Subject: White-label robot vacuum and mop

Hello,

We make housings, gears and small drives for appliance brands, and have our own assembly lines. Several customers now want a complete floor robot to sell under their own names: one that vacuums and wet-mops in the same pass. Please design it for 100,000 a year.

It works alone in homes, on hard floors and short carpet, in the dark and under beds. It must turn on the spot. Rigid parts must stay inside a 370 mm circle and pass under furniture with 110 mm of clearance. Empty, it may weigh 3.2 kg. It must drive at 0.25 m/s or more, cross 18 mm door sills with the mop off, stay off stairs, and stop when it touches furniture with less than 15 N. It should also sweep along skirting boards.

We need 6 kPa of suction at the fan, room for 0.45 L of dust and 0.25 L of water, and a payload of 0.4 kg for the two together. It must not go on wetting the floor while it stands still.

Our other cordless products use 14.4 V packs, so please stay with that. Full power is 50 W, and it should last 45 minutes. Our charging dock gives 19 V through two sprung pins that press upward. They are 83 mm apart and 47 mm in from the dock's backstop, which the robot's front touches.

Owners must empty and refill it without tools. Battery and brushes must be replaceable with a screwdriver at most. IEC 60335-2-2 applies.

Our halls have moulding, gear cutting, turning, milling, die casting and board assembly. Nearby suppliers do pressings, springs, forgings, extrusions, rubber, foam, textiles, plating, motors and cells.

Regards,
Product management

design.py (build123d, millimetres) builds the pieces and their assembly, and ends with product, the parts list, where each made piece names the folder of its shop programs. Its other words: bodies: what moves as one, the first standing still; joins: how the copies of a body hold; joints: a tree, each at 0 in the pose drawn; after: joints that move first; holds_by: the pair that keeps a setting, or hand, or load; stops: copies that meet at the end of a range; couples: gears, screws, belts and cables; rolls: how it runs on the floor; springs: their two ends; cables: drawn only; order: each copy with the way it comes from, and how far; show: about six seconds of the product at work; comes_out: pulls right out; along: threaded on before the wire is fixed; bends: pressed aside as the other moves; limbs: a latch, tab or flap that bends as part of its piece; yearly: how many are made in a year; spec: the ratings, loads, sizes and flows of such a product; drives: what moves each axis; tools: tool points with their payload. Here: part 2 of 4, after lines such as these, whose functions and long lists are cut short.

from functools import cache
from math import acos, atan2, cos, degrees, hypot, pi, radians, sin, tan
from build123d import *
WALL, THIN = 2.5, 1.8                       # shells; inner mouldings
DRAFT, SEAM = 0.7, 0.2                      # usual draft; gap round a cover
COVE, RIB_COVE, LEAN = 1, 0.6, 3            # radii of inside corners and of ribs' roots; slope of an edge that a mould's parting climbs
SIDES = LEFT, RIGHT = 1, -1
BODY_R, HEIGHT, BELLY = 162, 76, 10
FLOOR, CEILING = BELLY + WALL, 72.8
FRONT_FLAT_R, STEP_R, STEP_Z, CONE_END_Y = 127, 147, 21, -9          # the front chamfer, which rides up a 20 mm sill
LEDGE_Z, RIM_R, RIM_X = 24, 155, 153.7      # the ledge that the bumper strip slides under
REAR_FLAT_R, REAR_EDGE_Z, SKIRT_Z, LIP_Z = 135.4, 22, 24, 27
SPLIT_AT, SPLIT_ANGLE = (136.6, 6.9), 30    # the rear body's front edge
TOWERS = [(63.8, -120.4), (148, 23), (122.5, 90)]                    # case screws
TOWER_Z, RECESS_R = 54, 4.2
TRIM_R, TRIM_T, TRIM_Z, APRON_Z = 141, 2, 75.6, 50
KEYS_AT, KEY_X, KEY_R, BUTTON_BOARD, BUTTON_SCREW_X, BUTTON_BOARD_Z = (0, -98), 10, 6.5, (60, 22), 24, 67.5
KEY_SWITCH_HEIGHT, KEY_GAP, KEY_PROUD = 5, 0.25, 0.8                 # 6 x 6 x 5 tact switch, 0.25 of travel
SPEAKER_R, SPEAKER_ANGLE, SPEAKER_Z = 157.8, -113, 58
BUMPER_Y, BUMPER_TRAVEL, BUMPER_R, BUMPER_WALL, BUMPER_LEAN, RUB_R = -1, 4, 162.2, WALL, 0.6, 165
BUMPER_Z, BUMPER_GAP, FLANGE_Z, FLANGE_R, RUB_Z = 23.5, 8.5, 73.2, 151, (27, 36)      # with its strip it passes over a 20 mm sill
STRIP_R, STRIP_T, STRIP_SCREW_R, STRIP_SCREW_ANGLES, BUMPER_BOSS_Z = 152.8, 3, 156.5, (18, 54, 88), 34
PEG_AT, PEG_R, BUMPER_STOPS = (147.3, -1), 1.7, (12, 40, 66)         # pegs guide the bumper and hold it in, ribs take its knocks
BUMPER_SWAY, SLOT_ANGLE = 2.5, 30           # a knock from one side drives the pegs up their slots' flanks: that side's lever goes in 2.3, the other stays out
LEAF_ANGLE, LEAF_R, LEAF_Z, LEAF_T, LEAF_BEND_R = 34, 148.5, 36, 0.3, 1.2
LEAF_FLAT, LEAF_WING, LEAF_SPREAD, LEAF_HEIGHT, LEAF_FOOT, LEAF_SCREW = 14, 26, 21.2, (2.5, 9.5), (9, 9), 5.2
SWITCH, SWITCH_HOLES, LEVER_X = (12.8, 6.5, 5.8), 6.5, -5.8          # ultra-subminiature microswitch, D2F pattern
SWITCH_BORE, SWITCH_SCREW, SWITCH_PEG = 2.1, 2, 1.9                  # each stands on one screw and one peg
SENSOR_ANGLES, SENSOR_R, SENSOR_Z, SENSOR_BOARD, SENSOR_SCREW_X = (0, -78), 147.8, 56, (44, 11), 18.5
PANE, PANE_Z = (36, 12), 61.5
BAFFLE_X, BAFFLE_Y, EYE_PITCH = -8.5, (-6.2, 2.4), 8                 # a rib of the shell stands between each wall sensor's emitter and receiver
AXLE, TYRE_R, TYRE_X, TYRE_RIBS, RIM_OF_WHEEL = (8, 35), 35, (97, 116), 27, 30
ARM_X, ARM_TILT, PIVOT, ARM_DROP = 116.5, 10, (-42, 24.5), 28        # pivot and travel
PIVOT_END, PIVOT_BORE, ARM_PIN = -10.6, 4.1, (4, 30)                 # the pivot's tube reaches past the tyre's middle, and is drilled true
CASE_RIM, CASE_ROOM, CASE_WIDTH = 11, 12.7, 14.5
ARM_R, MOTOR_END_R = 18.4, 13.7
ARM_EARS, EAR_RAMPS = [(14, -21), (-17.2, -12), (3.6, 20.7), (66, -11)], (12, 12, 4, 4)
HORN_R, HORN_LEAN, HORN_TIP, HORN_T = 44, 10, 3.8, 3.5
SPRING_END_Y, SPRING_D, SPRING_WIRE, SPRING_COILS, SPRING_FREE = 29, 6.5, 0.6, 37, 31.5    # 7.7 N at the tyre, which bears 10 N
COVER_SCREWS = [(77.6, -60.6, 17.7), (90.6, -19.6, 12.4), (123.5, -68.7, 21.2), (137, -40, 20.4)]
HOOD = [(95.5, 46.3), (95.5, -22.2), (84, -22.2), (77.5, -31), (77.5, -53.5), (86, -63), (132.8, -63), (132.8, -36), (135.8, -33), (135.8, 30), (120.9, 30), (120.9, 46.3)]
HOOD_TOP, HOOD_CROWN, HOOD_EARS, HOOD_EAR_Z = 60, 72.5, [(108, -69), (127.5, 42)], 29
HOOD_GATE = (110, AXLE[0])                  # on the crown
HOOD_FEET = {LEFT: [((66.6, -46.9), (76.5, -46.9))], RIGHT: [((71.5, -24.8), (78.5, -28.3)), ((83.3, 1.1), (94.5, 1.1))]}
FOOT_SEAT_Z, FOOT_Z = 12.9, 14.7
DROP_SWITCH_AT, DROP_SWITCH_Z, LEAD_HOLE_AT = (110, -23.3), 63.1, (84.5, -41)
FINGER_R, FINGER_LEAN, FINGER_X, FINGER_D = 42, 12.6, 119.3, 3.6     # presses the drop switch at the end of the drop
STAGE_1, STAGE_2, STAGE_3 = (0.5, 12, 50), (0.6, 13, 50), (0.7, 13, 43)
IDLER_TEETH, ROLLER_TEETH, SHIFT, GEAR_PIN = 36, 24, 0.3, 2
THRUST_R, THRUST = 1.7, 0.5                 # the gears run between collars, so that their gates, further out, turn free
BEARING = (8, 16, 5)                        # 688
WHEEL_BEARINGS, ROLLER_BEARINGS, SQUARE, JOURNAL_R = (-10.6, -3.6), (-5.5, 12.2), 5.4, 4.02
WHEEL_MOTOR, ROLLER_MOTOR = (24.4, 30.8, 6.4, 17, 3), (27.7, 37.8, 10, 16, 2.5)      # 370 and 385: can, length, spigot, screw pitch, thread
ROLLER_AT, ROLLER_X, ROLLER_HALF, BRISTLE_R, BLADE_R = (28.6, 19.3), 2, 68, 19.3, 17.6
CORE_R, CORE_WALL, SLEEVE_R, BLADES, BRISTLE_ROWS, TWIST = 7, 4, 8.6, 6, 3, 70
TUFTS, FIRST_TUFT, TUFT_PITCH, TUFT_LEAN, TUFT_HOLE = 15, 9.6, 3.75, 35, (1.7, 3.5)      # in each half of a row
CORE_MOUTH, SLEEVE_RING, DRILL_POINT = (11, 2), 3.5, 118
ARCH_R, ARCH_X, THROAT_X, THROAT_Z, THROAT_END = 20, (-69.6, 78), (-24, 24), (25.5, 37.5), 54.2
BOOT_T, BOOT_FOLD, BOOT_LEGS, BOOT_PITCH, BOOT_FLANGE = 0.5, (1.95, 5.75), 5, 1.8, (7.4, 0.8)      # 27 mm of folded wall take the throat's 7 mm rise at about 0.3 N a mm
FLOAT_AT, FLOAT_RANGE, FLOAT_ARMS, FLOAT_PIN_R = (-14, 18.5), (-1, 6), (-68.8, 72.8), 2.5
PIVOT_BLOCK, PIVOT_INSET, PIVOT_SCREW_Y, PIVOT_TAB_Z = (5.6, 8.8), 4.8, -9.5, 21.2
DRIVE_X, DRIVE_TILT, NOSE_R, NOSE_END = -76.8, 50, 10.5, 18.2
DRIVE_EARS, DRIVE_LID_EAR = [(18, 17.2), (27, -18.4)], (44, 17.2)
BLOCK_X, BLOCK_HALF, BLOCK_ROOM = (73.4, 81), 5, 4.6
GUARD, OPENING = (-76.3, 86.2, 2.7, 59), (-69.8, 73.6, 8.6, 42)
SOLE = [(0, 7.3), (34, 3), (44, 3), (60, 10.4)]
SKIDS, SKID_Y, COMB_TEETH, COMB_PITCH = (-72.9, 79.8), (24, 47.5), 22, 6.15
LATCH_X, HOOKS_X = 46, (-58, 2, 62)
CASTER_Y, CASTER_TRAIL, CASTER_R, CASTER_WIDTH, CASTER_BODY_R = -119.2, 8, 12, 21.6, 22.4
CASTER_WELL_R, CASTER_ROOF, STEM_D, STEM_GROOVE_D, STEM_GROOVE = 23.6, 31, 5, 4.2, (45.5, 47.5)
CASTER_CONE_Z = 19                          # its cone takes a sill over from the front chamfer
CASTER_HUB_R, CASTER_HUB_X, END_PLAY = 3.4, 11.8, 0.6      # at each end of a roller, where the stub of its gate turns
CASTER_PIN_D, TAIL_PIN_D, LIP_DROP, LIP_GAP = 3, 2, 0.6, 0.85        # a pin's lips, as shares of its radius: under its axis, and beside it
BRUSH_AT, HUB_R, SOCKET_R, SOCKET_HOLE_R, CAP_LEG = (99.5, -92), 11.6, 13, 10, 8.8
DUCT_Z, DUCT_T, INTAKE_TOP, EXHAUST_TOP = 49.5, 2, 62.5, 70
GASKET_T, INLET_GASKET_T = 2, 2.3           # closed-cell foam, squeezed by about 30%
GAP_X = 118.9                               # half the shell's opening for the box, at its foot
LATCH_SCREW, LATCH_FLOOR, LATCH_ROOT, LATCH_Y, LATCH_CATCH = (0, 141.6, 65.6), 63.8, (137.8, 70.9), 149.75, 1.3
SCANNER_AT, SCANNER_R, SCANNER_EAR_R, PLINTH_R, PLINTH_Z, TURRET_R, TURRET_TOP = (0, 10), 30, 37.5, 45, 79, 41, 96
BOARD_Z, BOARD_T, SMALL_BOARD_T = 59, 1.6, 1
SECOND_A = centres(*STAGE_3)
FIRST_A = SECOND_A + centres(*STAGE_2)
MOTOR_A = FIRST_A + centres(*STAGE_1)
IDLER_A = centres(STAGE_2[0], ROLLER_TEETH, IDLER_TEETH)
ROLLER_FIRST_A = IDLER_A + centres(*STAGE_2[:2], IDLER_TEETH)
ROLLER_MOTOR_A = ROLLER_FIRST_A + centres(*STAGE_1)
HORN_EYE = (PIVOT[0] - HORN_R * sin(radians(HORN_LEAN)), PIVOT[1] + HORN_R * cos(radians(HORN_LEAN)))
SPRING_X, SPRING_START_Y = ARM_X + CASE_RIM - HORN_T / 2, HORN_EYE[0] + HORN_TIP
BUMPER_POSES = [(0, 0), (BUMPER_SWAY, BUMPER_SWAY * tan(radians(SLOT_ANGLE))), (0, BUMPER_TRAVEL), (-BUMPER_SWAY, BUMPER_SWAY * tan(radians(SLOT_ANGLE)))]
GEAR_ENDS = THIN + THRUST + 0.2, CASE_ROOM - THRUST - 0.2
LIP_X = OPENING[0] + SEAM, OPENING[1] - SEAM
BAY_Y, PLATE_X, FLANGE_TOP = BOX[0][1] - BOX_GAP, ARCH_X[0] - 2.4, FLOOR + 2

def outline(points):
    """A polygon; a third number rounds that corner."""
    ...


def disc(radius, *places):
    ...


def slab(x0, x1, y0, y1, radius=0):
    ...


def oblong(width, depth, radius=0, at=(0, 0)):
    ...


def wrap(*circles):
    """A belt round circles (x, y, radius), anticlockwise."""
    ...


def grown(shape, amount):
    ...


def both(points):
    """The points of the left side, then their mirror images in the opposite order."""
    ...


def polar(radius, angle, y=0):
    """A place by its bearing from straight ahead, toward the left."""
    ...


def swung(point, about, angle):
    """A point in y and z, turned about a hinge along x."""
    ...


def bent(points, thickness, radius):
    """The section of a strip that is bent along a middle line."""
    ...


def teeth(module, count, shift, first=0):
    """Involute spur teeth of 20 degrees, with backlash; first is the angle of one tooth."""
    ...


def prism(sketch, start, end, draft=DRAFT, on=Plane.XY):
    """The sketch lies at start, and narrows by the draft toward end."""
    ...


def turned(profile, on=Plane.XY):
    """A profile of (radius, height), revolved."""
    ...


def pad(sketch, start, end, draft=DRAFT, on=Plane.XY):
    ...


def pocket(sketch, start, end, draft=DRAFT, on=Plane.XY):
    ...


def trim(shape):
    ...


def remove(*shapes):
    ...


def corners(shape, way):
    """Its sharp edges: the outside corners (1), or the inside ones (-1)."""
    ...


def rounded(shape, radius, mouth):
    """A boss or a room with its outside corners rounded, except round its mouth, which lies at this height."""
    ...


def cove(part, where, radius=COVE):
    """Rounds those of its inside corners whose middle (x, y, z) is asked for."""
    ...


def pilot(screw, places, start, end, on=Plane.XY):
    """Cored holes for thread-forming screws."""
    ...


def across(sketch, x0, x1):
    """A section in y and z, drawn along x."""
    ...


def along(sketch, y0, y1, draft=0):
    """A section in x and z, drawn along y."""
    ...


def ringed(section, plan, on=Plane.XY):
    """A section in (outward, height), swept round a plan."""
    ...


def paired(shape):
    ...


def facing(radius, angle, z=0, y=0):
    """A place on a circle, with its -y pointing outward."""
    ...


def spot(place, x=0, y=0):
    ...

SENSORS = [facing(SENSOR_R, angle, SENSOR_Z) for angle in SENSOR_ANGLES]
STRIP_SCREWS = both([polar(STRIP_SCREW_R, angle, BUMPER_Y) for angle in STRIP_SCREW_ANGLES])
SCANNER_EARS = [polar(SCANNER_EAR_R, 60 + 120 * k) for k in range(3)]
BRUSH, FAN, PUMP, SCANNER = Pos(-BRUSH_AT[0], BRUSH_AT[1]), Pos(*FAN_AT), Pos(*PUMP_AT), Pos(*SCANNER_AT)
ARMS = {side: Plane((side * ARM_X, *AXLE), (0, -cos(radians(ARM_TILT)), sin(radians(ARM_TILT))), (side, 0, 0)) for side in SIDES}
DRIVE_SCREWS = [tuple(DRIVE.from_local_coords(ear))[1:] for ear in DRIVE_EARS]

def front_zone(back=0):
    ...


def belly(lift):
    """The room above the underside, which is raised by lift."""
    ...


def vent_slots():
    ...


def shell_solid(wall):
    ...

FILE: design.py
@cache
def shell_body():
    sensor_screws = [spot(s, x) for s in SENSORS for x in (-SENSOR_SCREW_X, SENSOR_SCREW_X)]
    button_screws = both([(BUTTON_SCREW_X, KEYS_AT[1])])
    with BuildPart() as part:
        add(shell_solid(0))
        remove(shell_solid(WALL))
        pocket(disc(TRIM_R + SEAM), HEIGHT, TRIM_Z, 0)
        # open under the apron behind the bumper, at the sensors, over the chassis' lip and round the box
        pocket(slab(-170, 170, -170, 4.3), SKIRT_Z - 1, APRON_Z, LEAN)
        pocket(Compound([facing(RIM_R, angle) * oblong(SENSOR_BOARD[0] + 5, 14) for angle in SENSOR_ANGLES]), APRON_Z - 1, 69, LEAN)
        pocket(disc(BODY_R - WALL - 0.1), SKIRT_Z - 1, LIP_Z + 0.2, 0)
        pocket(slab(-GAP_X, GAP_X, 80, 170), SKIRT_Z - 1, CEILING - 0.2, LEAN)
        # ribs that the bumper meets at the end of its travel
        inner = BUMPER_R - BUMPER_WALL
        for angle in BUMPER_STOPS:
            x, y = min(BUMPER_POSES, key=lambda pose: Vector(pose).dot(Vector(polar(1, angle))))
            pushed_in = turned([(0, BUMPER_Z), (inner, BUMPER_Z), (inner - BUMPER_LEAN, FLANGE_Z), (0, FLANGE_Z)], Plane((x, BUMPER_Y + y, 0)))
            add(paired(prism(facing(RIM_R + 2.2, angle) * oblong(2.6, 7.6), APRON_Z, FLANGE_Z - COVE - 0.2) & pushed_in))
        # plinth for the scanner
        add(SCANNER * turned([(0, CEILING), (PLINTH_R, CEILING), (PLINTH_R - 0.3, PLINTH_Z, 2), (0, PLINTH_Z)]))
        remove(SCANNER * turned([(0, 70), (PLINTH_R - WALL, 70), (PLINTH_R - WALL - 0.4, PLINTH_Z - WALL), (SCANNER_R + 1.5, PLINTH_Z - WALL), (SCANNER_R + 1.5, 80), (0, 80)]))
        pocket(SCANNER * disc(1.45, *SCANNER_EARS), 70, 80, 0)
        # ribs and bosses
        for rib in (slab(-119, 119, -76.8, -75.2), slab(-112, 48, 57.2, 58.8), slab(-60.8, -59.2, -125, -24), slab(47.2, 48.8, -128, 50)):
            pad(rib, CEILING + 0.5, CEILING - 3)
        cove(part, lambda x, y, z: hypot(x, y) < STEP_R - 2 * WALL and abs(z - CEILING) < 0.01, RIB_COVE)
        pocket(disc(4, *both([HOOD_GATE])), CEILING - 1, CEILING + 0.6)      # room for the stub of each wheel housing's gate
        add([prism(disc(3.2, *both(TOWERS)), CEILING + 0.5, TOWER_Z), prism(disc(2.7, *sensor_screws), CEILING - 1.5, SENSOR_Z + SMALL_BOARD_T),
             prism(disc(2.6, *button_screws), CEILING + 0.5, BUTTON_BOARD_Z + BOARD_T)])
        for angle in SENSOR_ANGLES:
            pad(facing(SENSOR_R, angle) * slab(BAFFLE_X - 0.95, BAFFLE_X + 0.95, *BAFFLE_Y), CEILING + 0.1, SENSOR_Z + SMALL_BOARD_T + 0.2)
        remove(pilot(2.9, both(TOWERS), TOWER_Z, TOWER_Z + 10), pilot(2.2, sensor_screws, SENSOR_Z + SMALL_BOARD_T, SENSOR_Z + 8), pilot(2.2, button_screws, BUTTON_BOARD_Z + BOARD_T, HEIGHT))
        # flat for the speaker, behind the right vent
        pad(facing(SPEAKER_R - (CEILING + 0.5 - SPEAKER_Z) * tan(radians(DRAFT)), SPEAKER_ANGLE) * slab(-14.5, 14.5, -2.3, 0), CEILING + 0.5, SPEAKER_Z - 14.5)
        # keys; catch and finger notch for the box's latch
        pocket(disc(KEY_R + 0.3, *both([(KEY_X, KEYS_AT[1])])), 70, 80, 0)
        pocket(slab(-9, 9, LATCH_Y - 5, LATCH_Y), CEILING - 1, CEILING + LATCH_CATCH + 0.3, 0)
        pocket(slab(-12, 12, 153, 170, 2), 77, 70)
    return part.part


def make_top_shell():
    with BuildPart() as part:
        add(shell_body())
        remove(*paired(vent_slots()))
    return part.part


def trim_holes():
    return [(SCANNER_AT, PLINTH_R + 0.3), *((p, KEY_R + 0.3) for p in both([(KEY_X, KEYS_AT[1])]))]


def make_trim():
    with BuildPart() as part:
        extrude(disc(TRIM_R), TRIM_T)
        for place, radius in trim_holes():
            pocket(disc(radius, place), 0, TRIM_T, 0)
    return part.part


def make_turret():
    top = TURRET_TOP - PLINTH_Z
    with BuildPart() as part:
        add(turned([(0, top), (TURRET_R, top, 3), (TURRET_R + 0.1, top - 5), (TURRET_R - 1.9, top - 5), (TURRET_R - 2, top - 2, 1), (0, top - 2)]))
        pad(disc(2.8, *SCANNER_EARS), top - 1.5, 0)
        remove(pilot(2.6, SCANNER_EARS, 0, 9))
    return part.part


def make_keypad():
    base, top = CEILING - BUTTON_BOARD_Z - BOARD_T, TRIM_Z + TRIM_T + KEY_PROUD - BUTTON_BOARD_Z - BOARD_T
    with BuildPart() as part:
        pad(oblong(40, 19, 5), 0, base, 0)
        pocket(oblong(37, 16, 3.5), 0, base - 1, 0)
        with Locations(*both([(KEY_X, 0)])):
            add(turned([(0, base - 0.5), (KEY_R, base - 0.5), (KEY_R, top, 1), (0, top)]))
            pocket(disc(4.7), 0, KEY_SWITCH_HEIGHT + KEY_GAP, 3)      # each key lies just over the stem of its switch
    return part.part


def make_scanner():
    top = PLINTH_Z - WALL
    with BuildPart() as part:
        pad(disc(SCANNER_R + 3), 66.5, top, 0)
        pad(disc(SCANNER_R), top, PLINTH_Z, 0)
        for ear in SCANNER_EARS:
            pad(wrap((*ear, 3.6), (0, 0, 8)), top - 2, top, 0)
        pad(wrap((0, 0, 24), (-16, -42, 12.6)), 66.5, CEILING - 0.6, 0)      # belt cover and motor
        pad(disc(12.2, (-16, -42)), 55, 66.5, 0)
        pocket(disc(1.45, *SCANNER_EARS), 70, 80, 0)
        pocket(disc(12.1), 70, 80, 0)
    return part.part


def make_scanner_head():
    with BuildPart() as part:
        add(turned([(0, 70.05), (12, 70.05), (12, PLINTH_Z + 0.6), (SCANNER_R, PLINTH_Z + 0.6), (SCANNER_R, TURRET_TOP - 3, 2), (0, TURRET_TOP - 3)]))
        remove(along(disc(3, (-11, 85.5)) + disc(4, (11, 85.5)), -35, -23))      # laser and lens
    return part.part


# Bumper

def bumper_plan(radius):
    return disc(radius, (0, BUMPER_Y)) & front_zone(-BUMPER_GAP)


def pane_openings(reach=6):
    """Each is drawn along the nearest axis."""
    squared = [(angle, 90 * round(angle / 90)) for angle in SENSOR_ANGLES]
    return [Pos(*polar(BUMPER_R - 1.8, angle, BUMPER_Y), PANE_Z) * Rot(Z=way) * along(oblong(PANE[0] + 0.5 * (angle != way), PANE[1], 3), -reach, 8) for angle, way in squared]


@cache
def bumper_body():
    r, inner = BUMPER_R, BUMPER_R - BUMPER_WALL
    with BuildPart() as part:
        add(turned([(inner, BUMPER_Z), (r, BUMPER_Z), (r - BUMPER_LEAN, HEIGHT, 3), (FLANGE_R, HEIGHT), (FLANGE_R, FLANGE_Z + 0.3), (inner - BUMPER_LEAN, FLANGE_Z, COVE)], Plane((0, BUMPER_Y, 0))))
        trim(prism(front_zone(-BUMPER_GAP), BUMPER_Z, HEIGHT, LEAN))
        for angle in [side * a for side in SIDES for a in STRIP_SCREW_ANGLES]:      # bosses for the strip
            pad(facing(STRIP_SCREW_R, angle, 0, BUMPER_Y) * wrap((0, 0, 2.5), (-2.5, -4.4, 0), (2.5, -4.4, 0)), BUMPER_BOSS_Z, BUMPER_Z)
        add(paired(prism(facing(STRIP_SCREW_R, STRIP_SCREW_ANGLES[-1], 0, BUMPER_Y) * slab(-5, 5, -4.4, -1.9), FLANGE_Z + 0.5, BUMPER_Z, 0.6)))      # ribs that stiffen the ends
        remove(pilot(2.2, STRIP_SCREWS, BUMPER_Z, BUMPER_Z + 8.8))
    return part.part


def make_bumper():
    with BuildPart() as part:
        add(bumper_body())
        remove(*pane_openings())
    return part.part


def make_sensor_pane():
    """Lies in the bumper's wall, with its flange behind it."""
    lean, half = BUMPER_LEAN / (FLANGE_Z - BUMPER_Z), PANE[1] / 2 + 2.5
    r = lambda z, depth: BUMPER_R - depth - (PANE_Z + z - BUMPER_Z) * lean
    band = lambda outer, inner: turned([(r(-half, inner), -half), (r(-half, outer), -half), (r(half, outer), half), (r(half, inner), half)], Plane((0, BUMPER_R, 0)))
    with BuildPart() as part:
        add(band(0.2, BUMPER_WALL + 0.3) & along(oblong(PANE[0] - 0.3, PANE[1] - 0.3, 3), -1, 8))
        add(band(BUMPER_WALL + 0.05, BUMPER_WALL + 1.1) & along(oblong(PANE[0] + 4, PANE[1] + 4, 4), -1, 8))
    return part.part


def make_bumper_strip():
    centre, z = (0, BUMPER_Y), BUMPER_Z - STRIP_T
    with BuildPart() as part:
        ends = outline([(145, -7.6, 1.5), (160, -11), (160, 20), (145.4, 20)])
        with BuildSketch() as plan:
            add(bumper_plan(BUMPER_R) - disc(STRIP_R, centre))
            add([shape & bumper_plan(BUMPER_R) for shape in paired(ends)])
            # clear of the cliff windows and of the brush sockets
            add(outline(both([(22, -149), (18.5, -160.4, 6)])), mode=Mode.SUBTRACT)
            add(paired(outline([(140, -45.5), (153.2, -47.6, 5), (158.2, -27, 60), (159.6, -10.4, 4), (145, -7.6)])), mode=Mode.SUBTRACT)
            add(paired(wrap((*BRUSH_AT, SOCKET_R + 5.5), (BRUSH_AT[0], BRUSH_AT[1] - BUMPER_TRAVEL, SOCKET_R + 6), (BRUSH_AT[0] + BUMPER_SWAY, BRUSH_AT[1] - BUMPER_POSES[1][1], SOCKET_R + 4.8))), mode=Mode.SUBTRACT)
            add(disc(5.2, STRIP_SCREWS[1], STRIP_SCREWS[-2]))
            fillet([plan.vertices().sort_by_distance((*corner, 0))[0] for corner in both([(21, -152.4), (145.9, -46.4)])], 3)
        extrude(plan.sketch.moved(Pos(Z=z)), STRIP_T)
        pad(disc(PEG_R, *both([PEG_AT])), BUMPER_Z, BUMPER_Z + 3, 0)
        pocket(disc(2.4, *STRIP_SCREWS), z, z + 1.7, 0)
        pocket(disc(1.2, *STRIP_SCREWS), z, BUMPER_Z, 0)
    return part.part


def make_rub_strip():
    inner = lambda z: BUMPER_R - BUMPER_LEAN * (z - BUMPER_Z) / (HEIGHT - BUMPER_Z)
    with BuildPart() as part:
        add(turned([(inner(RUB_Z[0]), RUB_Z[0]), (RUB_R, RUB_Z[0], 1), (RUB_R - 0.2, RUB_Z[1], 1.5), (inner(RUB_Z[1]), RUB_Z[1])], Plane((0, BUMPER_Y, 0))))
        trim(prism(slab(-170, 170, -170, 7), 0, 40, 0))
    return part.part


def make_leaf_spring():
    """Two wings that press the bumper out, and a foot."""
    x, reach = LEAF_FLAT / 2, (LEAF_WING * cos(radians(LEAF_SPREAD)), LEAF_WING * sin(radians(LEAF_SPREAD)))
    with BuildPart() as part:
        pad(bent([(-x - reach[0], -reach[1]), (-x, 0), (x, 0), (x + reach[0], -reach[1])], LEAF_T, LEAF_BEND_R), *LEAF_HEIGHT, 0)
        add(across(bent([(0, LEAF_HEIGHT[0] + 1), (0, LEAF_T / 2), (LEAF_FOOT[1], LEAF_T / 2)], LEAF_T, LEAF_BEND_R), -LEAF_FOOT[0] / 2, LEAF_FOOT[0] / 2))
        pocket(disc(1.45, (0, LEAF_SCREW)), -1, 1, 0)
    return part.part


def make_switch():
    with BuildPart() as part:
        Box(*SWITCH)
        with Locations(*both([(SWITCH_HOLES / 2, 0)])):
            Hole(SWITCH_BORE / 2)
        pocket(slab(LEVER_X - 0.15, LEVER_X + 0.15, -SWITCH[1], 2.5 - SWITCH[1] / 2), -2, 2, 0)      # the lever's root
    return part.part


def lever(tip):
    y = -SWITCH[1] / 2
    with BuildPart() as part:
        pad(bent([(LEVER_X, y + 2.5), (LEVER_X, y - 1.3), tip], 0.3, 0.3), -2, 2, 0)
    return part.part


def make_bump_lever():
    return lever((11, -11.2))


def make_box_lever():
    """The same lever as the bumper's, as the box holds it in."""
    return lever((11.6, -9.2))


def make_drop_lever():
    finger = PIVOT[0] + FINGER_R * sin(radians(ARM_DROP - FINGER_LEAN)) + FINGER_D / 2
    return lever((FINGER_X + 2.2 - DROP_SWITCH_AT[0], finger - 2.5 - DROP_SWITCH_AT[1]))


# Wheel modules

def on_arm(y, z):
    return tuple(ARMS[RIGHT].to_local_coords(Vector(0, y, z)))[:2]


def hood_solid(wall):
    roof = [(-70, 0), (50, 0), (50, 40.7 + wall * 1.6), (35.5 + wall / 2, HOOD_TOP + wall), (-70, HOOD_TOP + wall)]
    arch = across(disc(TYRE_R + 1 + 0.9 * wall, AXLE), 90, 125) & prism(slab(90, TYRE_X[1] + 1.5 + wall, -40, 50), HOOD_TOP, 80)
    with BuildPart() as part:
        add([across(outline(roof), 70, 145), arch])
        trim(prism(grown(outline(HOOD), wall) if wall else outline(HOOD), 9, HOOD_CROWN, 0.55))
        if wall:
            cove(part, lambda x, y, z: z < HOOD_TOP)
    return rounded(part.part, COVE + wall, 9)

def wheel_housing(side):
    """Hood over wheel, arm and motor."""
    roof, horn_x = HOOD_TOP + THIN, (FINGER_X - 0.5, ARM_X + CASE_RIM + 0.6)
    slot_end = PIVOT[0] + (roof - PIVOT[1]) * tan(radians(ARM_DROP - HORN_LEAN + degrees(HORN_TIP / HORN_R)))
    stop = ARMS[LEFT].from_local_coords((ARM_EARS[2][0], -ARM_EARS[2][1]))
    switch = [(DROP_SWITCH_AT[0] + way * SWITCH_HOLES / 2, DROP_SWITCH_AT[1]) for way in SIDES]
    ties = [(COVER_SCREWS[0], (83.5, -55.3)), (COVER_SCREWS[1], (HOOD[1][0] - 1, COVER_SCREWS[1][1])), (COVER_SCREWS[2], (COVER_SCREWS[2][0], HOOD[5][1] + 1))]
    with BuildPart() as part:
        add(hood_solid(THIN))
        cove(part, lambda x, y, z: abs(y - AXLE[0]) < 1)      # beside the arch
        add([prism(disc(3.1, (x, y)), BELLY, z + 10) for x, y, z in COVER_SCREWS])
        add([prism(wrap((x, y, 2.2), (*root, 2.2)), BELLY, z + 9) for (x, y, z), root in ties])
        # caps that sit over the chassis' bosses
        pad(wrap((*HOOD_EARS[0], 5), (HOOD_EARS[0][0], HOOD[5][1] + 1, 5)) + wrap((*HOOD_EARS[1], 4.9), (HOOD[-1][0] - 1, HOOD_EARS[1][1], 4.9)), BELLY, HOOD_EAR_Z + 2)
        for foot, root in HOOD_FEET[side]:
            add([prism(disc(3.1, foot), FOOT_Z, FOOT_Z + 8.8), prism(wrap((*foot, 1), (*root, 1)), FOOT_Z, FOOT_Z + 8)])
        # post for the spring's rear hook
        pad(slab(SPRING_X - 1.6, SPRING_X + 1.6, SPRING_END_Y - 0.56, SPRING_END_Y + 7.5), BELLY, HORN_EYE[1] + 3.5, 0.55)
        pocket(slab(SPRING_X - 3, SPRING_X + 3, SPRING_END_Y + 2.2, SPRING_END_Y + 3.8), 75, HORN_EYE[1] - 0.5)
        remove(hood_solid(0))
        trim(belly(WALL + 0.1) + prism(disc(3.2, COVER_SCREWS[3][:2]), COVER_SCREWS[3][2] + 1, LEDGE_Z + 4, 0))      # the outermost boss stays whole
        pocket(oblong(6, 6.2, 0, (SPLIT_AT[0], SPLIT_AT[1] + 1.6)), 9, LIP_Z + 0.3, LEAN)      # notch over the chassis' wall
        remove(prism(disc(4.7, COVER_SCREWS[3][:2]), 9, COVER_SCREWS[3][2] + 2), *(prism(wrap((x, y, 4.7), (*root, 4)), 9, z + 2) for (x, y, z), root in ties),
               prism(disc(3.35, *HOOD_EARS), 9, HOOD_EAR_Z), *(prism(wrap((*foot, 3.6), (*root, 2.6)), 9, FOOT_Z) for foot, root in HOOD_FEET[side]))
        # upper stop, seat of the drop switch, slot whose end is the lower stop, way out for the motor's lead
        pad(slab(ARM_X + 5, ARM_X + CASE_RIM + 0.5, stop.Y - 2, stop.Y + 2), HOOD_TOP + 0.5, stop.Z + 2.6, 0)
        pad(disc(2.4, switch[0]), HOOD_TOP + 0.5, HOOD_TOP - 2.7)
        pad(disc(2.4, *switch), roof, DROP_SWITCH_Z, 0)
        pad(disc(SWITCH_PEG / 2, switch[1]), roof, DROP_SWITCH_Z + 2.5, 0)
        pocket(slab(*horn_x, HORN_EYE[0] - HORN_TIP - 1, slot_end) + oblong(6, 16, 2.9, LEAD_HOLE_AT), HOOD_TOP - 0.5, roof + 0.5, 0)
        pocket(disc(1.45, *HOOD_EARS), HOOD_EAR_Z - 1, HOOD_EAR_Z + 3, 0)
        remove(pilot(SWITCH_SCREW, switch[:1], DROP_SWITCH_Z, HOOD_TOP - 3.1), *(pilot(2.6, [(x, y)], z + 1.9, z + 10.1) for x, y, z in COVER_SCREWS),
               pilot(2.9, [foot for foot, _ in HOOD_FEET[side]], FOOT_Z - 0.1, FOOT_Z + 9))
        if side == RIGHT:      # notch for the roller drive's nose
            remove(across(wrap((ROLLER_AT[0], ROLLER_AT[1] + 4.8, NOSE_R + 0.8), (ROLLER_AT[0], 0, NOSE_R + 2.1)), 92, 97))
            mirror(about=Plane.YZ, mode=Mode.REPLACE)
    return part.part


def make_left_wheel_housing():
    return wheel_housing(LEFT)


def make_right_wheel_housing():
    return wheel_housing(RIGHT)


def arm_outline(inset=0):
    return wrap((0, 0, ARM_R - inset), (SECOND_A, 0, ARM_R - inset), (MOTOR_A, 0, MOTOR_END_R - inset), (SECOND_A, 0, ARM_R - inset))


def ears(places, toward, ramps=(4, 4, 4)):
    """Screw ears on a gear case, each tied toward the nearest point of its middle line; a wide tie makes a ramp."""
    return [wrap((a, b, 2.6), (min(max(a, 0), toward), 0, ramp)) for (a, b), ramp in zip(places, ramps)]


def bearing_seat(mouth, floor):
    """A 688 bearing's seat: a lead-in, a bore, and six ribs that the bearing crushes by 0.2 on its diameter."""
    r, way = BEARING[1] / 2, 1 if floor > mouth else -1
    ribs = prism(disc(0.8, *(polar(r + 0.68, 60 * k) for k in range(6))), floor, floor - 4 * way, 0.55)
    return turned([(0, mouth), (r + 0.4, mouth), (r + 0.13, mouth + 0.4 * way), (r + 0.05, floor), (0, floor)]) - ribs


def gear_case(shape, pins, motor_a, motor):
    """The tray of a gear case, with the motor's face. Each gear pin lies captive between two blind seats, here and in the lid."""
    pocket(shape(THIN), CASE_RIM, THIN)
    pad(disc(2.3, *((a, 0) for a in pins)) - disc(motor[0] / 2 + 0.1, (motor_a, 0)), 0.5, -1.6)
    pad(disc(THRUST_R, *((a, 0) for a in pins)), THIN, THIN + THRUST, 0)
    pocket(disc(GEAR_PIN / 2 - 0.015, *((a, 0) for a in pins)), THIN + THRUST, -0.2, 0)
    pocket(disc(motor[2] / 2 + 0.05, (motor_a, 0)) + disc(motor[4] / 2 + 0.15, *((motor_a, side * motor[3] / 2) for side in SIDES)), 0, THIN, 0)


def gear_lid(shape, pins, lobes, toward):
    pad(shape(), CASE_RIM, CASE_WIDTH)
    for ear in lobes:
        pad(ear, CASE_RIM, CASE_ROOM, 0)
    pocket(shape(THIN), CASE_RIM, CASE_ROOM, 0)
    pad(disc(1.5, (toward, 0)), CASE_ROOM + 0.2, 7.9)      # keeps the pinion on its shaft
    pad(disc(2.2, *((a, 0) for a in pins)), CASE_WIDTH - 0.5, CASE_WIDTH + 0.8, 0)
    pad(disc(THRUST_R, *((a, 0) for a in pins)), CASE_ROOM, CASE_ROOM - THRUST, 0)
    pocket(disc(GEAR_PIN / 2 + 0.03, *((a, 0) for a in pins)), CASE_ROOM - THRUST, CASE_WIDTH - 0.2, 0)


def arm(side, bore=PIVOT_BORE, draft=0):
    pivot, eye = on_arm(*PIVOT), on_arm(*HORN_EYE)
    lean = HORN_LEAN - degrees(HORN_TIP / HORN_R)
    horn = wrap((*eye, HORN_TIP), (*on_arm(PIVOT[0] - 25 * tan(radians(lean)), PIVOT[1] + 25), 0), (*on_arm(HORN_EYE[0] - HORN_TIP, 50), 0))
    r = BEARING[1] / 2
    with BuildPart() as part:
        pad(arm_outline(), CASE_RIM, 0)
        add([prism(lobe, CASE_RIM, 0) for lobe in (*ears(ARM_EARS, MOTOR_A, EAR_RAMPS), wrap((*pivot, 4.3), (pivot[0] - 2, -7, 6)))])
        pad(horn, CASE_RIM, CASE_RIM - HORN_T)
        pad(disc(FINGER_D / 2, on_arm(*swung((PIVOT[0], PIVOT[1] + FINGER_R), PIVOT, FINGER_LEAN))), CASE_RIM - HORN_T, FINGER_X - ARM_X)
        pad(disc(r + 2.2), 0.5, WHEEL_BEARINGS[0])
        pad(disc(4, pivot), 0.5, PIVOT_END)
        cove(part, lambda x, y, z: abs(z) < 0.01 and hypot(x, y) < r + 3)
        gear_case(arm_outline, (SECOND_A, FIRST_A), MOTOR_A, WHEEL_MOTOR)
        cove(part, lambda x, y, z: abs(z - THIN) < 0.01 and not arm_outline(2 * THIN).face().is_inside((x, y)), 0.8)
        # seats for two 688 bearings, with a shoulder between them
        inner, outer = WHEEL_BEARINGS[1], WHEEL_BEARINGS[0] + BEARING[2]
        remove(bearing_seat(THIN, inner), bearing_seat(WHEEL_BEARINGS[0], outer), prism(disc(r - 1), outer, inner, 0))
        remove(pilot(2.2, ARM_EARS, CASE_RIM, 4.5), prism(disc(bore / 2, pivot), CASE_RIM, PIVOT_END, draft), prism(disc(1.15, (eye[0] - 1, eye[1])), CASE_RIM, 0))
        if side == LEFT:
            mirror(about=Plane.XZ, mode=Mode.REPLACE)
    return part.part


def arm_lid(side):
    with BuildPart() as part:
        gear_lid(arm_outline, (SECOND_A, FIRST_A), ears(ARM_EARS, MOTOR_A, EAR_RAMPS), MOTOR_A)
        pocket(disc(1.2, *ARM_EARS), CASE_RIM, CASE_ROOM, 0)
        if side == LEFT:
            mirror(about=Plane.XZ, mode=Mode.REPLACE)
    return part.part


def make_left_arm():
    return arm(LEFT)


def make_right_arm():
    return arm(RIGHT)


def make_left_arm_lid():
    return arm_lid(LEFT)


def make_right_arm_lid():
    return arm_lid(RIGHT)


def motor(size, encoder):
    can, length, spigot, pitch, thread = size
    with BuildPart() as part:
        add(turned([(1.03, THIN - 0.1), (spigot / 2, THIN - 0.1), (spigot / 2, 0), (can / 2, 0, 1), (can / 2, -length), (4, -length), (4, -length - 1.2), (1.03, -length - 1.2)]))
        if encoder:      # Hall board
            pad(disc(11.8) - disc(1.5), -length - 1.2, -length - 2.4, 0)
        else:
            pad(Compound([oblong(2.8, 0.6, 0, (0, side * 10)) for side in SIDES]), -length, -length - 3, 0)
        pocket(disc(thread / 2, *((0, side * pitch / 2) for side in SIDES)), 0, -4, 0)
    return part.part


def flat_shaft(grip=0):
    return disc(1 - grip) & slab(-2, 0.6 - grip, -2, 2)


def rotor(size, encoder):
    end = -size[1] - (6 if encoder else 1.2)
    with BuildPart() as part:
        pad(disc(1), end, 2.6, 0)
        pad(flat_shaft(), 2.6, 7.5, 0)
        if encoder:      # magnet disc
            pad(disc(6), end, end + 2.8, 0)
    return part.part


def make_wheel_motor():
    return motor(WHEEL_MOTOR, True)


def make_wheel_rotor():
    return rotor(WHEEL_MOTOR, True)


def wheel_teeth(module, count):
    return teeth(module, count, -SHIFT, 180 / count)


def pinion_teeth(module, count):
    return teeth(module, count, SHIFT, 180)


def make_pinion():
    with BuildPart() as part:
        pad(pinion_teeth(*STAGE_1[:2]), 2.7, 7.2, 0)
        pocket(flat_shaft(0.02), 2.7, 7.2, 0)
    return part.part


def web(inner, outer, start, end):
    pocket(disc(outer) - disc(inner), start, end, 0)


def make_first_gear():
    with BuildPart() as part:
        pad(wheel_teeth(*STAGE_1[::2]), 3, 6.5, 0)
        web(2.6, 9.8, 3, 4.5)
        pad(pinion_teeth(*STAGE_2[:2]), 6.5, GEAR_ENDS[1], 0)
        pad(disc(2.6), GEAR_ENDS[0], 3, 0)
        pocket(disc(GEAR_PIN / 2 + 0.1), 0, CASE_ROOM, 0)
    return part.part


def make_second_gear():
    with BuildPart() as part:
        pad(wheel_teeth(*STAGE_2[::2]), 7.8, 11.7, 0)
        web(2.8, 12, 11.7, 9.8)
        pad(pinion_teeth(*STAGE_3[:2]), GEAR_ENDS[0], 7.8, 0)
        pad(disc(2.8), 11.7, GEAR_ENDS[1], 0)
        pocket(disc(GEAR_PIN / 2 + 0.1), 0, CASE_ROOM, 0)
    return part.part


def make_wheel_gear():
    shoulder, end = WHEEL_BEARINGS[1] + BEARING[2], WHEEL_BEARINGS[0] + 0.2
    with BuildPart() as part:
        pad(wheel_teeth(*STAGE_3[::2]), 2.6, 7.2, 0)
        web(4.6, 11.6, 7.2, 4.8)
        add(turned([(0, 3), (5.05, 3), (5, shoulder), (JOURNAL_R, shoulder), (JOURNAL_R, end + 0.4), (JOURNAL_R - 0.3, end), (0, end)]))
        pad(oblong(SQUARE, SQUARE, 0.5), end, -15.2)
        remove(prism(disc(2.2), 7.2, -6), pilot(2.6, [(0, 0)], -15.2, -5.9))
    return part.part


def wheel_keys():
    return Compound([Rot(Z=45 * k) * slab(RIM_OF_WHEEL - 1, RIM_OF_WHEEL + 1.2, -1.2, 1.2) for k in range(8)])


def make_wheel():
    face, edge, end = TYRE_X[0] - ARM_X, TYRE_X[1] - ARM_X - 0.5, WHEEL_BEARINGS[0] - 0.2
    with BuildPart() as part:
        add(turned([(1.45, face + 2.5), (3.1, face + 2.5), (3.2, face), (8, face), (9, face + 0.8), (25, face + 0.8), (26, face), (RIM_OF_WHEEL + 0.3, face), (RIM_OF_WHEEL + 0.1, edge),
                    (RIM_OF_WHEEL - 1.5, edge), (RIM_OF_WHEEL - 1.8, face + 2.8), (6, face + 2.8), (5.8, end - 0.6), (5, end - 0.6), (5, end), (1.45, end)]))
        pad(wheel_keys(), face, edge)
        pad(Compound([Rot(Z=45 * k) * slab(5, RIM_OF_WHEEL - 1, -0.7, 0.7) for k in range(8)]), face + 2, face + 6.5)
        cove(part, lambda x, y, z: z > face + 2.7 and 5.5 < hypot(x, y) < RIM_OF_WHEEL - 1, 0.8)
        pocket(oblong(SQUARE + 0.15, SQUARE + 0.15, 0.4), end, -15.2)      # the screw clamps the wheel on the shaft's end, clear of the bearing
    return part.part


def make_tyre():
    # Moulded onto the wheel's rim and its keys
    faces = [x - ARM_X for x in TYRE_X]
    with BuildPart() as part:
        pad(disc(TYRE_R) - disc(RIM_OF_WHEEL - 0.5), *faces, 0)
        with PolarLocations(TYRE_R, TYRE_RIBS, 90 + ARM_TILT + 180 / TYRE_RIBS):
            pocket(outline([(-2.8, -1.5), (1, -2.2), (1, 2.2), (-2.8, 1.5)]), *faces, 0)      # a sill's edge gets in between the blocks
        remove(make_wheel())
    return part.part


def make_wheel_spring():
    with BuildPart() as part:
        extrude(disc(SPRING_D / 2) - disc(SPRING_D / 2 - SPRING_WIRE), SPRING_END_Y - SPRING_START_Y)
    return part.part


def make_bearing_inner():
    with BuildPart() as part:
        extrude(disc(5.3) - disc(BEARING[0] / 2), BEARING[2])
    return part.part


def make_bearing_outer():
    with BuildPart() as part:
        extrude(disc(BEARING[1] / 2) - disc(5.35), BEARING[2])
        chamfer(part.edges().filter_by(lambda e: e.geom_type == GeomType.CIRCLE and e.radius > 7), 0.3)
    return part.part


# Roller module

def arch(radius):
    y, z = ROLLER_AT
    with BuildSketch() as sketch:
        with BuildLine():
            ThreePointArc((y - radius, z), (y, z + radius), (y + radius, z))
            Polyline((y + radius, z), (y + radius + 0.12, FLOOR), (y - radius - 0.12, FLOOR), (y - radius, z))
        make_face()
    return sketch.sketch


def throat_passage():
    return along(slab(*THROAT_X, *THROAT_Z, 1.5), THROAT_END + 0.5, ROLLER_AT[0] + 4, DRAFT)


@cache
def roller_housing_body():
    y, z = ROLLER_AT
    pocket_end = BLOCK_X[1] + BLOCK_ROOM
    with BuildPart() as part:
        add(across(arch(ARCH_R + THIN), PLATE_X, 90) & prism(slab(-90, ARCH_X[1] + THIN, -20, 70), FLOOR, 50))
        pad(slab(DRIVE_X + 0.4, pocket_end + 3, GUARD[2] - 2.1, GUARD[3], 2), FLOOR, FLANGE_TOP)
        pad(slab(ARCH_X[1], pocket_end + THIN, y - BLOCK_HALF - 2, y + BLOCK_HALF + 2), FLOOR, z + BLOCK_HALF + 2)
        fillet(corners(part.part, -1), COVE)
        # the throat, with a barb above and below that keeps the boot's cuff on, and a notch in the flange under the boot
        pad(slab(THROAT_X[0] - 1.9, THROAT_X[1] + 1.9, y + 2, THROAT_END), THROAT_Z[0] - THIN, THROAT_Z[1] + THIN)
        pad(slab(THROAT_X[0] - 2.2, THROAT_X[1] + 2.2, y + 2, y + ARCH_R + THIN + 0.6), FLOOR, THROAT_Z[0] - THIN)
        pocket(slab(THROAT_X[0] - 7, THROAT_X[1] + 7, y + ARCH_R + THIN + 0.2, 70), FLOOR, THROAT_Z[0] - THIN)
        for face, way in ((THROAT_Z[1] + THIN, 1), (THROAT_Z[0] - THIN, -1)):
            barb = outline([(THROAT_END - 1.25, face), (THROAT_END - 1.2, face + 0.8 * way), (THROAT_END - 0.9, face + 0.8 * way), (THROAT_END - 0.3, face)])
            add(across(barb, THROAT_X[0] - 1, THROAT_X[1] + 1))
        # end plate for the drive, and the two arms that the housing floats on
        nose = [(*FLOAT_AT, FLOAT_PIN_R + 0.5), (0, FLOOR, 0)]
        plate, float_arm = wrap(*nose, (y + 12, FLOOR, 0), (*DRIVE_SCREWS[0], 3.6), (*DRIVE_SCREWS[1], 3)), wrap(*nose, (14, FLOOR, 0), (14, 30, 0))
        add(across(plate, PLATE_X, -60) & prism(slab(-90, FLOAT_ARMS[0], -30, 70), FLOOR, DRIVE_SCREWS[0][1] + 3.1))
        add(across(float_arm, 60, 90) & prism(slab(FLOAT_ARMS[1], FLOAT_ARMS[1] + 3.2, -30, 70), FLOOR, 50))
        for x, way, section in zip(FLOAT_ARMS, SIDES, (plate, float_arm)):
            collar = section & Pos(*FLOAT_AT) * outline([(-6, -6), (FLOAT_PIN_R + 0.8, -6), (FLOAT_PIN_R + 0.3, 9), (-6, 9)])
            add([across(collar, x - way, x + way * (PIVOT_INSET - PIVOT_BLOCK[0] / 2 - 0.2)), across(disc(FLOAT_PIN_R, FLOAT_AT), x, x + way * (PIVOT_INSET + 2.6))])
        # rib that stops against the duct at the top of the float
        pad(slab(20, 44, y - 0.9, y + 0.9), z + ARCH_R + 1, FLOAT_AT[1] + (DUCT_Z - FLOAT_AT[1] - (y + 0.9 - FLOAT_AT[0]) * sin(radians(FLOAT_RANGE[1]))) / cos(radians(FLOAT_RANGE[1])))
        cove(part, lambda x, _, height: height > z + ARCH_R + 1 and x > 0)
        cove(part, lambda x, _, height: height > z + ARCH_R / 2 and abs(x - FLOAT_ARMS[0]) < 0.5)
        # roller cavity, pocket for the bush block, slots for the guard
        remove(rounded(across(arch(ARCH_R), -80, 90) & prism(slab(*ARCH_X, -20, 70), FLOOR, 50), COVE, FLOOR))
        remove(rounded(prism(slab(ARCH_X[1] - 2, pocket_end, y - BLOCK_HALF - 0.25, y + BLOCK_HALF + 0.25), FLOOR, z + BLOCK_HALF + 0.05), COVE, FLOOR))
        pocket(Compound([*(slab(x - 5.5, x + 5.5, 4.3, 6.6) for x in HOOKS_X), *(slab(x - 12.5, x + 12.5, 51.1, 56.75) for x in (-LATCH_X, LATCH_X))]), FLOOR, FLANGE_TOP + COVE, 0)
    return part.part


def drive_seats():
    """Bore for the drive's spigot, and holes for its screws."""
    return [across(disc(NOSE_R - 0.2, ROLLER_AT), DRIVE_X, ARCH_X[0] + 1), pilot(2.6, DRIVE_SCREWS, DRIVE_X - 1, FLOAT_ARMS[0] + 0.1, Plane.YZ)]


def make_roller_housing():
    with BuildPart() as part:
        add(roller_housing_body())
        pad(disc(2.8, *DRIVE_SCREWS), PLATE_X, DRIVE_X, on=Plane.YZ)
        remove(throat_passage(), *drive_seats())
    return part.part


def pivot_bore(end=PIVOT_BLOCK[0]):
    return across(disc(FLOAT_PIN_R + 0.12, (0, FLOAT_AT[1])), -PIVOT_BLOCK[0], end)


def pivot_block_body():
    half = PIVOT_BLOCK[0] / 2
    with BuildPart() as part:
        pad(oblong(*PIVOT_BLOCK), PIVOT_TAB_Z + 0.5, FLOOR)
        pad(slab(-half - 0.1, half + 0.1, PIVOT_SCREW_Y - 3.2, PIVOT_BLOCK[1] / 2 + 0.1, 0.3), PIVOT_TAB_Z, PIVOT_TAB_Z + 2, 0)
        pocket(disc(1.45, (0, PIVOT_SCREW_Y)), PIVOT_TAB_Z, PIVOT_TAB_Z + 2, 0)
    return part.part


def make_pivot_block():
    with BuildPart() as part:
        add(pivot_block_body())
        remove(pivot_bore())
    return part.part


def drive_outline(inset=0):
    chain = [(0, 0, NOSE_R - inset), (IDLER_A, 0, 14 - inset), (ROLLER_FIRST_A, 0, 15.6 - inset), (ROLLER_MOTOR_A, 0, MOTOR_END_R - inset)]
    return wrap(*chain, *chain[-2:0:-1])


def make_roller_gear_case():
    seat = ROLLER_BEARINGS[0]
    with BuildPart() as part:
        pad(drive_outline(), CASE_RIM, 0)
        add([prism(lobe, CASE_RIM, 0) for lobe in ears([*DRIVE_EARS, DRIVE_LID_EAR], ROLLER_MOTOR_A)])
        pad(disc(NOSE_R - 0.25), 0.5, seat - 1)
        gear_case(drive_outline, (IDLER_A, ROLLER_FIRST_A), ROLLER_MOTOR_A, ROLLER_MOTOR)
        pad(Pos(IDLER_A, 0) * ((disc(2.5) - disc(GEAR_PIN / 2 + 0.05)) & slab(-3, 0, -3, 3)), THIN, 6.6)      # the idler runs on this half collar
        remove(bearing_seat(THIN, seat), prism(disc(6.5), seat - 1, seat, 0))
        remove(prism(disc(1.5, *DRIVE_EARS), CASE_RIM, 0, 0.55), pilot(2.2, [DRIVE_LID_EAR], CASE_RIM, 4.5))
    return part.part


def make_roller_gear_lid():
    seat = ROLLER_BEARINGS[1] + BEARING[2]
    with BuildPart() as part:
        gear_lid(drive_outline, (IDLER_A, ROLLER_FIRST_A), ears([*DRIVE_EARS, DRIVE_LID_EAR], ROLLER_MOTOR_A), ROLLER_MOTOR_A)
        add(turned([(0, CASE_ROOM), (NOSE_R - 0.3, CASE_ROOM), (NOSE_R - 0.4, NOSE_END + 0.3, 1.2), (0, NOSE_END + 0.3)]))
        remove(bearing_seat(CASE_ROOM, seat), prism(disc(6.5), seat, seat + 0.3, 0))
        pocket(disc(1.45, *DRIVE_EARS) + disc(1.2, DRIVE_LID_EAR), CASE_RIM, CASE_ROOM, 0)
    return part.part


def make_roller_motor():
    return motor(ROLLER_MOTOR, False)


def make_roller_rotor():
    return rotor(ROLLER_MOTOR, False)


def make_idler():
    with BuildPart() as part:
        pad(wheel_teeth(STAGE_2[0], IDLER_TEETH), 7.6, 11.5, 0)
        web(3.4, 8, 11.5, 9.6)
        pad(disc(2.6), 6.8, 7.6, 0)
        pad(disc(3.4), 11.5, GEAR_ENDS[1], 0)
        pocket(disc(GEAR_PIN / 2 + 0.1), 0, CASE_ROOM, 0)
    return part.part


def make_roller_gear():
    r, low, high = JOURNAL_R, *ROLLER_BEARINGS
    with BuildPart() as part:
        pad(teeth(STAGE_2[0], ROLLER_TEETH, SHIFT), 7.3, 11.6, 0)
        add(turned([(0, low - 1.3), (r - 0.15, low - 1.3), (r, low), (r, low + BEARING[2]), (4.8, low + BEARING[2]), (5, 7.3), (5, high), (r, high), (r, high + 4.5), (r - 0.2, high + 4.8), (0, high + 4.8)]))
        pad(oblong(SQUARE, SQUARE, 0.5), low - 1.3, low - 5.8)
        remove(prism(disc(2.4), high + 4.8, low), prism(disc(1.3), low - 5.8, low + 0.1))
    return part.part


def vee(section, half=ROLLER_HALF):
    """A section in y and z, twisted from the roller's middle toward both ends."""
    with BuildPart() as part:
        add(Solid.extrude_linear_with_rotation((Plane.YZ * section).face(), (0, 0, 0), (half, 0, 0), TWIST * half / ROLLER_HALF))
        mirror(about=Plane.YZ)
    return part.part


def blade_section():
    with BuildSketch() as sketch:
        Circle(SLEEVE_R)
        with PolarLocations(0, BLADES, 180 / BLADES):
            add(outline([(SLEEVE_R - 1, -1.1), (BLADE_R, -0.5), (BLADE_R, 0.5), (SLEEVE_R - 1, 1.1)]))
        with PolarLocations(0, BRISTLE_ROWS):      # a low rib between each pair of blades
            add(outline([(SLEEVE_R - 1, -0.8), (SLEEVE_R + 1.2, -0.5), (SLEEVE_R + 1.2, 0.5), (SLEEVE_R - 1, 0.8)]))
    return sketch.sketch


def tuft_seats():
    """Where each tuft leaves the core; its z leans toward the roller's middle."""
    lean = radians(TUFT_LEAN)
    return [Rot(X=360 / BRISTLE_ROWS * row + TWIST * x / ROLLER_HALF) * Location(Plane((side * x, -CORE_R, 0), (0, 0, 1), (-side * sin(lean), -cos(lean), 0)))
            for row in range(BRISTLE_ROWS) for side in SIDES for x in (FIRST_TUFT + k * TUFT_PITCH for k in range(TUFTS))]


def drilled(d, depth):
    return turned([(0, 1), (d / 2, 1), (d / 2, -depth), (0, -depth - d / 2 / tan(radians(DRILL_POINT / 2)))])


def core_mouths():
    return [Pos(X=side * ROLLER_HALF) * Rot(Y=90 * side) for side in SIDES]


def make_roller_core():
    with BuildPart() as part:
        add(across(disc(CORE_R) - disc(CORE_R - CORE_WALL), -ROLLER_HALF, ROLLER_HALF))
        for places, hole in ((core_mouths(), CORE_MOUTH), (tuft_seats(), TUFT_HOLE)):
            with Locations(*places):
                remove(drilled(*hole))
    return part.part


def make_roller_blades():
    """The sleeve leaves the core bare along each row of tufts."""
    slot = vee(Rot(Z=90) * outline(both([(1.3, CORE_R - 1), (1.6, SLEEVE_R + 0.9)])), ROLLER_HALF - SLEEVE_RING)
    corner = turned([(BLADE_R - 3, ROLLER_HALF + 0.2), (BLADE_R + 0.3, ROLLER_HALF + 0.2, 3.2), (BLADE_R + 0.3, ROLLER_HALF - 4), (BLADE_R + 2, ROLLER_HALF - 4), (BLADE_R + 2, ROLLER_HALF + 1), (BLADE_R - 3, ROLLER_HALF + 1)], Plane.YZ)
    with BuildPart() as part:
        add(vee(blade_section()))
        remove(*(slot.rotate(Axis.X, 360 / BRISTLE_ROWS * k) for k in range(BRISTLE_ROWS)), *paired(corner))
        remove(across(disc(CORE_R), -ROLLER_HALF - 1, ROLLER_HALF + 1))
    return part.part


def make_roller_tuft():
    with BuildPart() as part:
        pad(disc(TUFT_HOLE[0] / 2 + 0.02), 0.2 - TUFT_HOLE[1], (BRISTLE_R - 0.5 - CORE_R) / cos(radians(TUFT_LEAN)), 0)
    return part.part


def roller_plug(guard_r, end):
    r, bore = CORE_MOUTH[0] / 2 - 0.05, CORE_R - CORE_WALL - 0.05
    add(turned([(0, -8), (bore - 0.5, -8), (bore - 0.1, -7.4), (bore, -CORE_MOUTH[1] - 1.3), (r - 0.05, 0.15 - CORE_MOUTH[1]), (r, 0), (guard_r, 0), (guard_r, 1.7), (5.6, 1.7), (5.5, end), (0, end)]))


def make_drive_plug():
    with BuildPart() as part:
        roller_plug(13, 3.4)
        pocket(oblong(SQUARE + 0.3, SQUARE + 0.3, 0.4), 3.4, -1.2)
        pocket(disc(1.4), -8, -3)
    return part.part


def make_idle_plug():
    r = 11.5
    lug = across(outline([(0.2 - r, 0), (0.3 - r, -4.5, 2.2), (-SLEEVE_R - 0.3, -4.5), (-SLEEVE_R - 0.2, 0)]), -1, 1) & prism(oblong(1.6, 30), 0, -4.5)
    with BuildPart() as part:
        roller_plug(r, 3)
        with PolarLocations(0, BRISTLE_ROWS, TWIST):      # a lug at the end of each row keeps hair off the disc
            add(lug)
        pocket(disc(1.48), 3, -3, 0)
        pocket(disc(1.4), -8, -4.5)
    return part.part


def make_roller_bush():
    with BuildPart() as part:
        extrude(disc(3) - disc(1.53), 5)
    return part.part


def make_bush_block():
    length = BLOCK_X[1] - BLOCK_X[0]
    with BuildPart() as part:
        add(rounded(prism(oblong(2 * BLOCK_HALF, 2 * BLOCK_HALF, 1.5), 0, length), COVE, 0))
        remove(turned([(0, 0), (3.3, 0), (2.98, 0.4), (2.98, 5), (2, 5), (2, length - 1.4), (0, length - 1.4)]))      # blind, so that the roller's pin stays captive
    return part.part


def sole(lift=0):
    return across(outline([*((y, z + lift) for y, z in SOLE), (SOLE[-1][0], 30), (0, 30)]), -90, 90)


def make_guard():
    y, z = ROLLER_AT
    catch = FLOOR + 2.1
    with BuildPart() as part:
        add(prism(slab(*GUARD, 2), FLOOR, 2) & sole())
        pad(Compound([slab(x - 2.7, x + 2.7, *SKID_Y, 1) for x in SKIDS]), 6.5, 2.2)
        # the tray, parted by a rib that seals behind the roller, and the ribs that trap the bush block
        tray = (prism(grown(slab(*GUARD), -1.6), FLOOR, 2) & sole(THIN)) - prism(slab(*GUARD[:2], y + ARCH_R + 0.1, y + ARCH_R + THIN), 2, FLOOR)
        remove(*(rounded(room, 0.8, FLOOR) for room in tray.solids()))
        add([prism(rib, 2, top) & sole(1) for rib, top in ((slab(BLOCK_X[0] + 2, BLOCK_X[1] + 1, y - 0.9, y + 0.9), z - BLOCK_HALF), (slab(BLOCK_X[1] + 0.1, BLOCK_X[1] + 2.2, y - 4.2, y + 4.2), z - 2))])
        # two tabs inside the housing take the floor's drag, which would slide the hooks out
        add([prism(slab(x - 2.5, x + 2.5, y + ARCH_R - 1.5, y + ARCH_R + 0.3), 2, FLOOR - 0.2) & sole(1) for x in (OPENING[0] + 3.5, OPENING[1] + 1)])
        pad(Compound([slab(x - 2.3, x + 2.3, y + ARCH_R - 1.35, y + ARCH_R - 0.05) for x in (OPENING[0] + 3.5, OPENING[1] + 1)]), FLOOR - 0.2, FLOOR + 2)
        comb = [oblong(1.5, 5.6, 0, (ROLLER_X + (k - (COMB_TEETH - 1) / 2) * COMB_PITCH, OPENING[2])) for k in range(COMB_TEETH)]
        pocket(slab(*OPENING) - comb, 0, 10, 0)
        remove(across(disc(NOSE_R + 0.2, ROLLER_AT), GUARD[0] - 1, GUARD[0] + 2))
        # two seams down the rear slope; the rear rim is lower under the boot
        remove(prism(Compound([slab(x - 0.2, x + 0.2, SOLE[2][0] + 0.5, GUARD[3] + 1) for x in OPENING[:2]]), 0, FLOOR, 0) - sole(0.25))
        pocket(slab(THROAT_X[0] - 7, THROAT_X[1] + 7, 55, GUARD[3] + 1), FLOOR, FLOOR - 0.7, 0)
        # three hooks at the front, each over a window in the edge
        with Locations(*((x, 0) for x in HOOKS_X)):
            add(across(outline([(3.6, 7.5), (5.8, 7.5), (5.6, catch + 2.6), (4.7, catch + 2.6), (3.7, catch + 0.6)]), -6, 6) & prism(oblong(10, 20), 7.5, 20, LEAN))
            pocket(slab(-6, 6, 0, 4.6), 5, catch)
        # two U-shaped latches at the rear, each with a thumb tab and two barbs
        with Locations((-LATCH_X, 0), (LATCH_X, 0)):
            pocket(slab(-13.3, 13.3, 54.2, 62), 5, FLOOR + 0.5)
            add(across(outline([(51.4, 7.7), (53.4, 7.7), (53.4, 8.6), (56.7, 8.6), (56.5, 27, 1), (51.6, 27, 1)]), -13, 13) & prism(oblong(24, 140), 7.4, 28, LEAN))
            pocket(slab(-13.3, 13.3, 52.7, 55.2), 5, 25.7)
            pad(slab(-8, 8, 56, 59.2, 1), 8.6, 10.1, 0)
            add(paired(across(outline([(56.2, catch), (57.45, catch), (57.45, catch + 0.5), (56.2, catch + 3)]), 8.8, 11.4)))
            remove(*paired(prism(slab(0, 13, 56.35, 58), 8, catch) & prism(slab(8.3, 14, 50, 64), 8, catch, LEAN)))
    return part.part


def lip_section():
    y, z = OPENING[3], SOLE[1][1]
    return [(y - 2.8, 0.6), (y - 2, 0.6), (y, z - 1.1), (y + 2, z - 1.1), (y + 2, z), (y, z), (y, z + 1.6), (y - 0.7, z + 1), (y - 2.8, 1.6)]


def make_guard_lip():
    with BuildPart() as part:
        add(across(outline(lip_section()), *LIP_X))
    return part.part


def round_throat(gap):
    return slab(THROAT_X[0] - gap, THROAT_X[1] + gap, THROAT_Z[0] - gap, THROAT_Z[1] + gap, gap - 1.2)


def make_boot():
    """A bellows. Its cuff is stretched over the throat's barbs; its flange lies in a rebate of the bay's wall, under the inlet gasket."""
    (inner, outer), first, end = BOOT_FOLD, THROAT_END - 1.5, BAY_Y - BOOT_FLANGE[1]
    cuff = ROLLER_AT[0] + ARCH_R + THIN + 0.5
    folds = [(gap, first + k * BOOT_PITCH) for k in range(BOOT_LEGS) for gap in BOOT_FOLD[::(-1) ** k]]
    with BuildSketch() as section:
        add(bent([(inner, cuff), *folds, (outer, end)], BOOT_T, 0.4))
        add([slab(inner - BOOT_T / 2, inner + 0.7, cuff, first), slab(outer - BOOT_T / 2, BOOT_FLANGE[0], end, BAY_Y)])
    with BuildPart() as part:
        add(ringed(Pos(X=-outer) * section.sketch.mirror(Plane.XZ), round_throat(outer), Plane.XZ))
    return part.part


def make_inlet_gasket():
    with BuildPart() as part:
        extrude(round_throat(BOOT_FLANGE[0] + 2.2) - round_throat(BOOT_FOLD[1]), INLET_GASKET_T)
    return part.part


# Caster and side brush

def caster_cone(inset):
    with BuildPart() as part:
        with BuildSketch(Plane((0, 6.4, 7 + inset))):
            Ellipse(17.8 - inset / 2, 15 - inset / 2)
        with BuildSketch(Plane.XY.offset(CASTER_CONE_Z + inset / 2)):
            Circle(CASTER_BODY_R - 0.15 - inset)
        loft(ruled=True)
        pad(disc(CASTER_BODY_R - 0.15 - inset), CASTER_CONE_Z + inset / 2, 27, -DRAFT)
    return part.part


def pin_seats(radius, z, start, end, on=Plane.XY):
    """Slots from below for a pin along x: it bears on a roof, and lips at its ends hold it in."""
    middle = (start + end) / 2
    roof = wrap((0, z, radius + 0.05), (0, z - 8, radius + 0.2))
    lips = outline(both([(radius + 0.2, z - 8), (radius + 0.1, z - radius - 1), (LIP_GAP * radius, z - LIP_DROP * radius), (radius + 0.05, z - 0.2 * radius), (radius + 0.2, z + 8)]))
    window = prism(oblong(0.9, 2 * radius + 0.9, 0, (middle, 0)), z - 8, z + 8, 0)
    remove(*(shape.moved(Location(on)) for part in (across(roof, start - 1, middle), window, across(lips, middle, end)) for shape in paired(part)))

def make_caster():
    slot = lambda wall: slab(-CASTER_WIDTH / 2 - 0.5 - wall, CASTER_WIDTH / 2 + 0.5 + wall, CASTER_TRAIL - CASTER_R - 1 - wall, 40, 6 + wall)
    hubs = lambda wall: oblong(2 * (CASTER_HUB_X + END_PLAY + wall), 2 * (CASTER_HUB_R + 0.7 + wall), 0, (0, CASTER_TRAIL))
    with BuildPart() as part:
        add(caster_cone(0))
        remove(caster_cone(1.8))
        add([prism(shape, 7, top) & caster_cone(0.9) for shape, top in ((slot(1.6), 27), (oblong(33.5, 6.6, 0, (0, CASTER_TRAIL)), CASTER_R + 3.4), (hubs(1.5), CASTER_R + CASTER_HUB_R + 2))])
        pad(disc(4.6), 26, CASTER_ROOF)
        cove(part, lambda x, y, z: hypot(x, y) < 5)
        remove(rounded(prism(slot(0), 0, 25.2), COVE, 0))
        pocket(hubs(0), 0, CASTER_R + CASTER_HUB_R + 0.5)
        pocket(disc(STEM_D / 2 + 0.12), 20, 35, 0)
        pin_seats(CASTER_PIN_D / 2, CASTER_R, CASTER_HUB_X + END_PLAY, 15.2, Plane((0, CASTER_TRAIL, 0)))
    return part.part
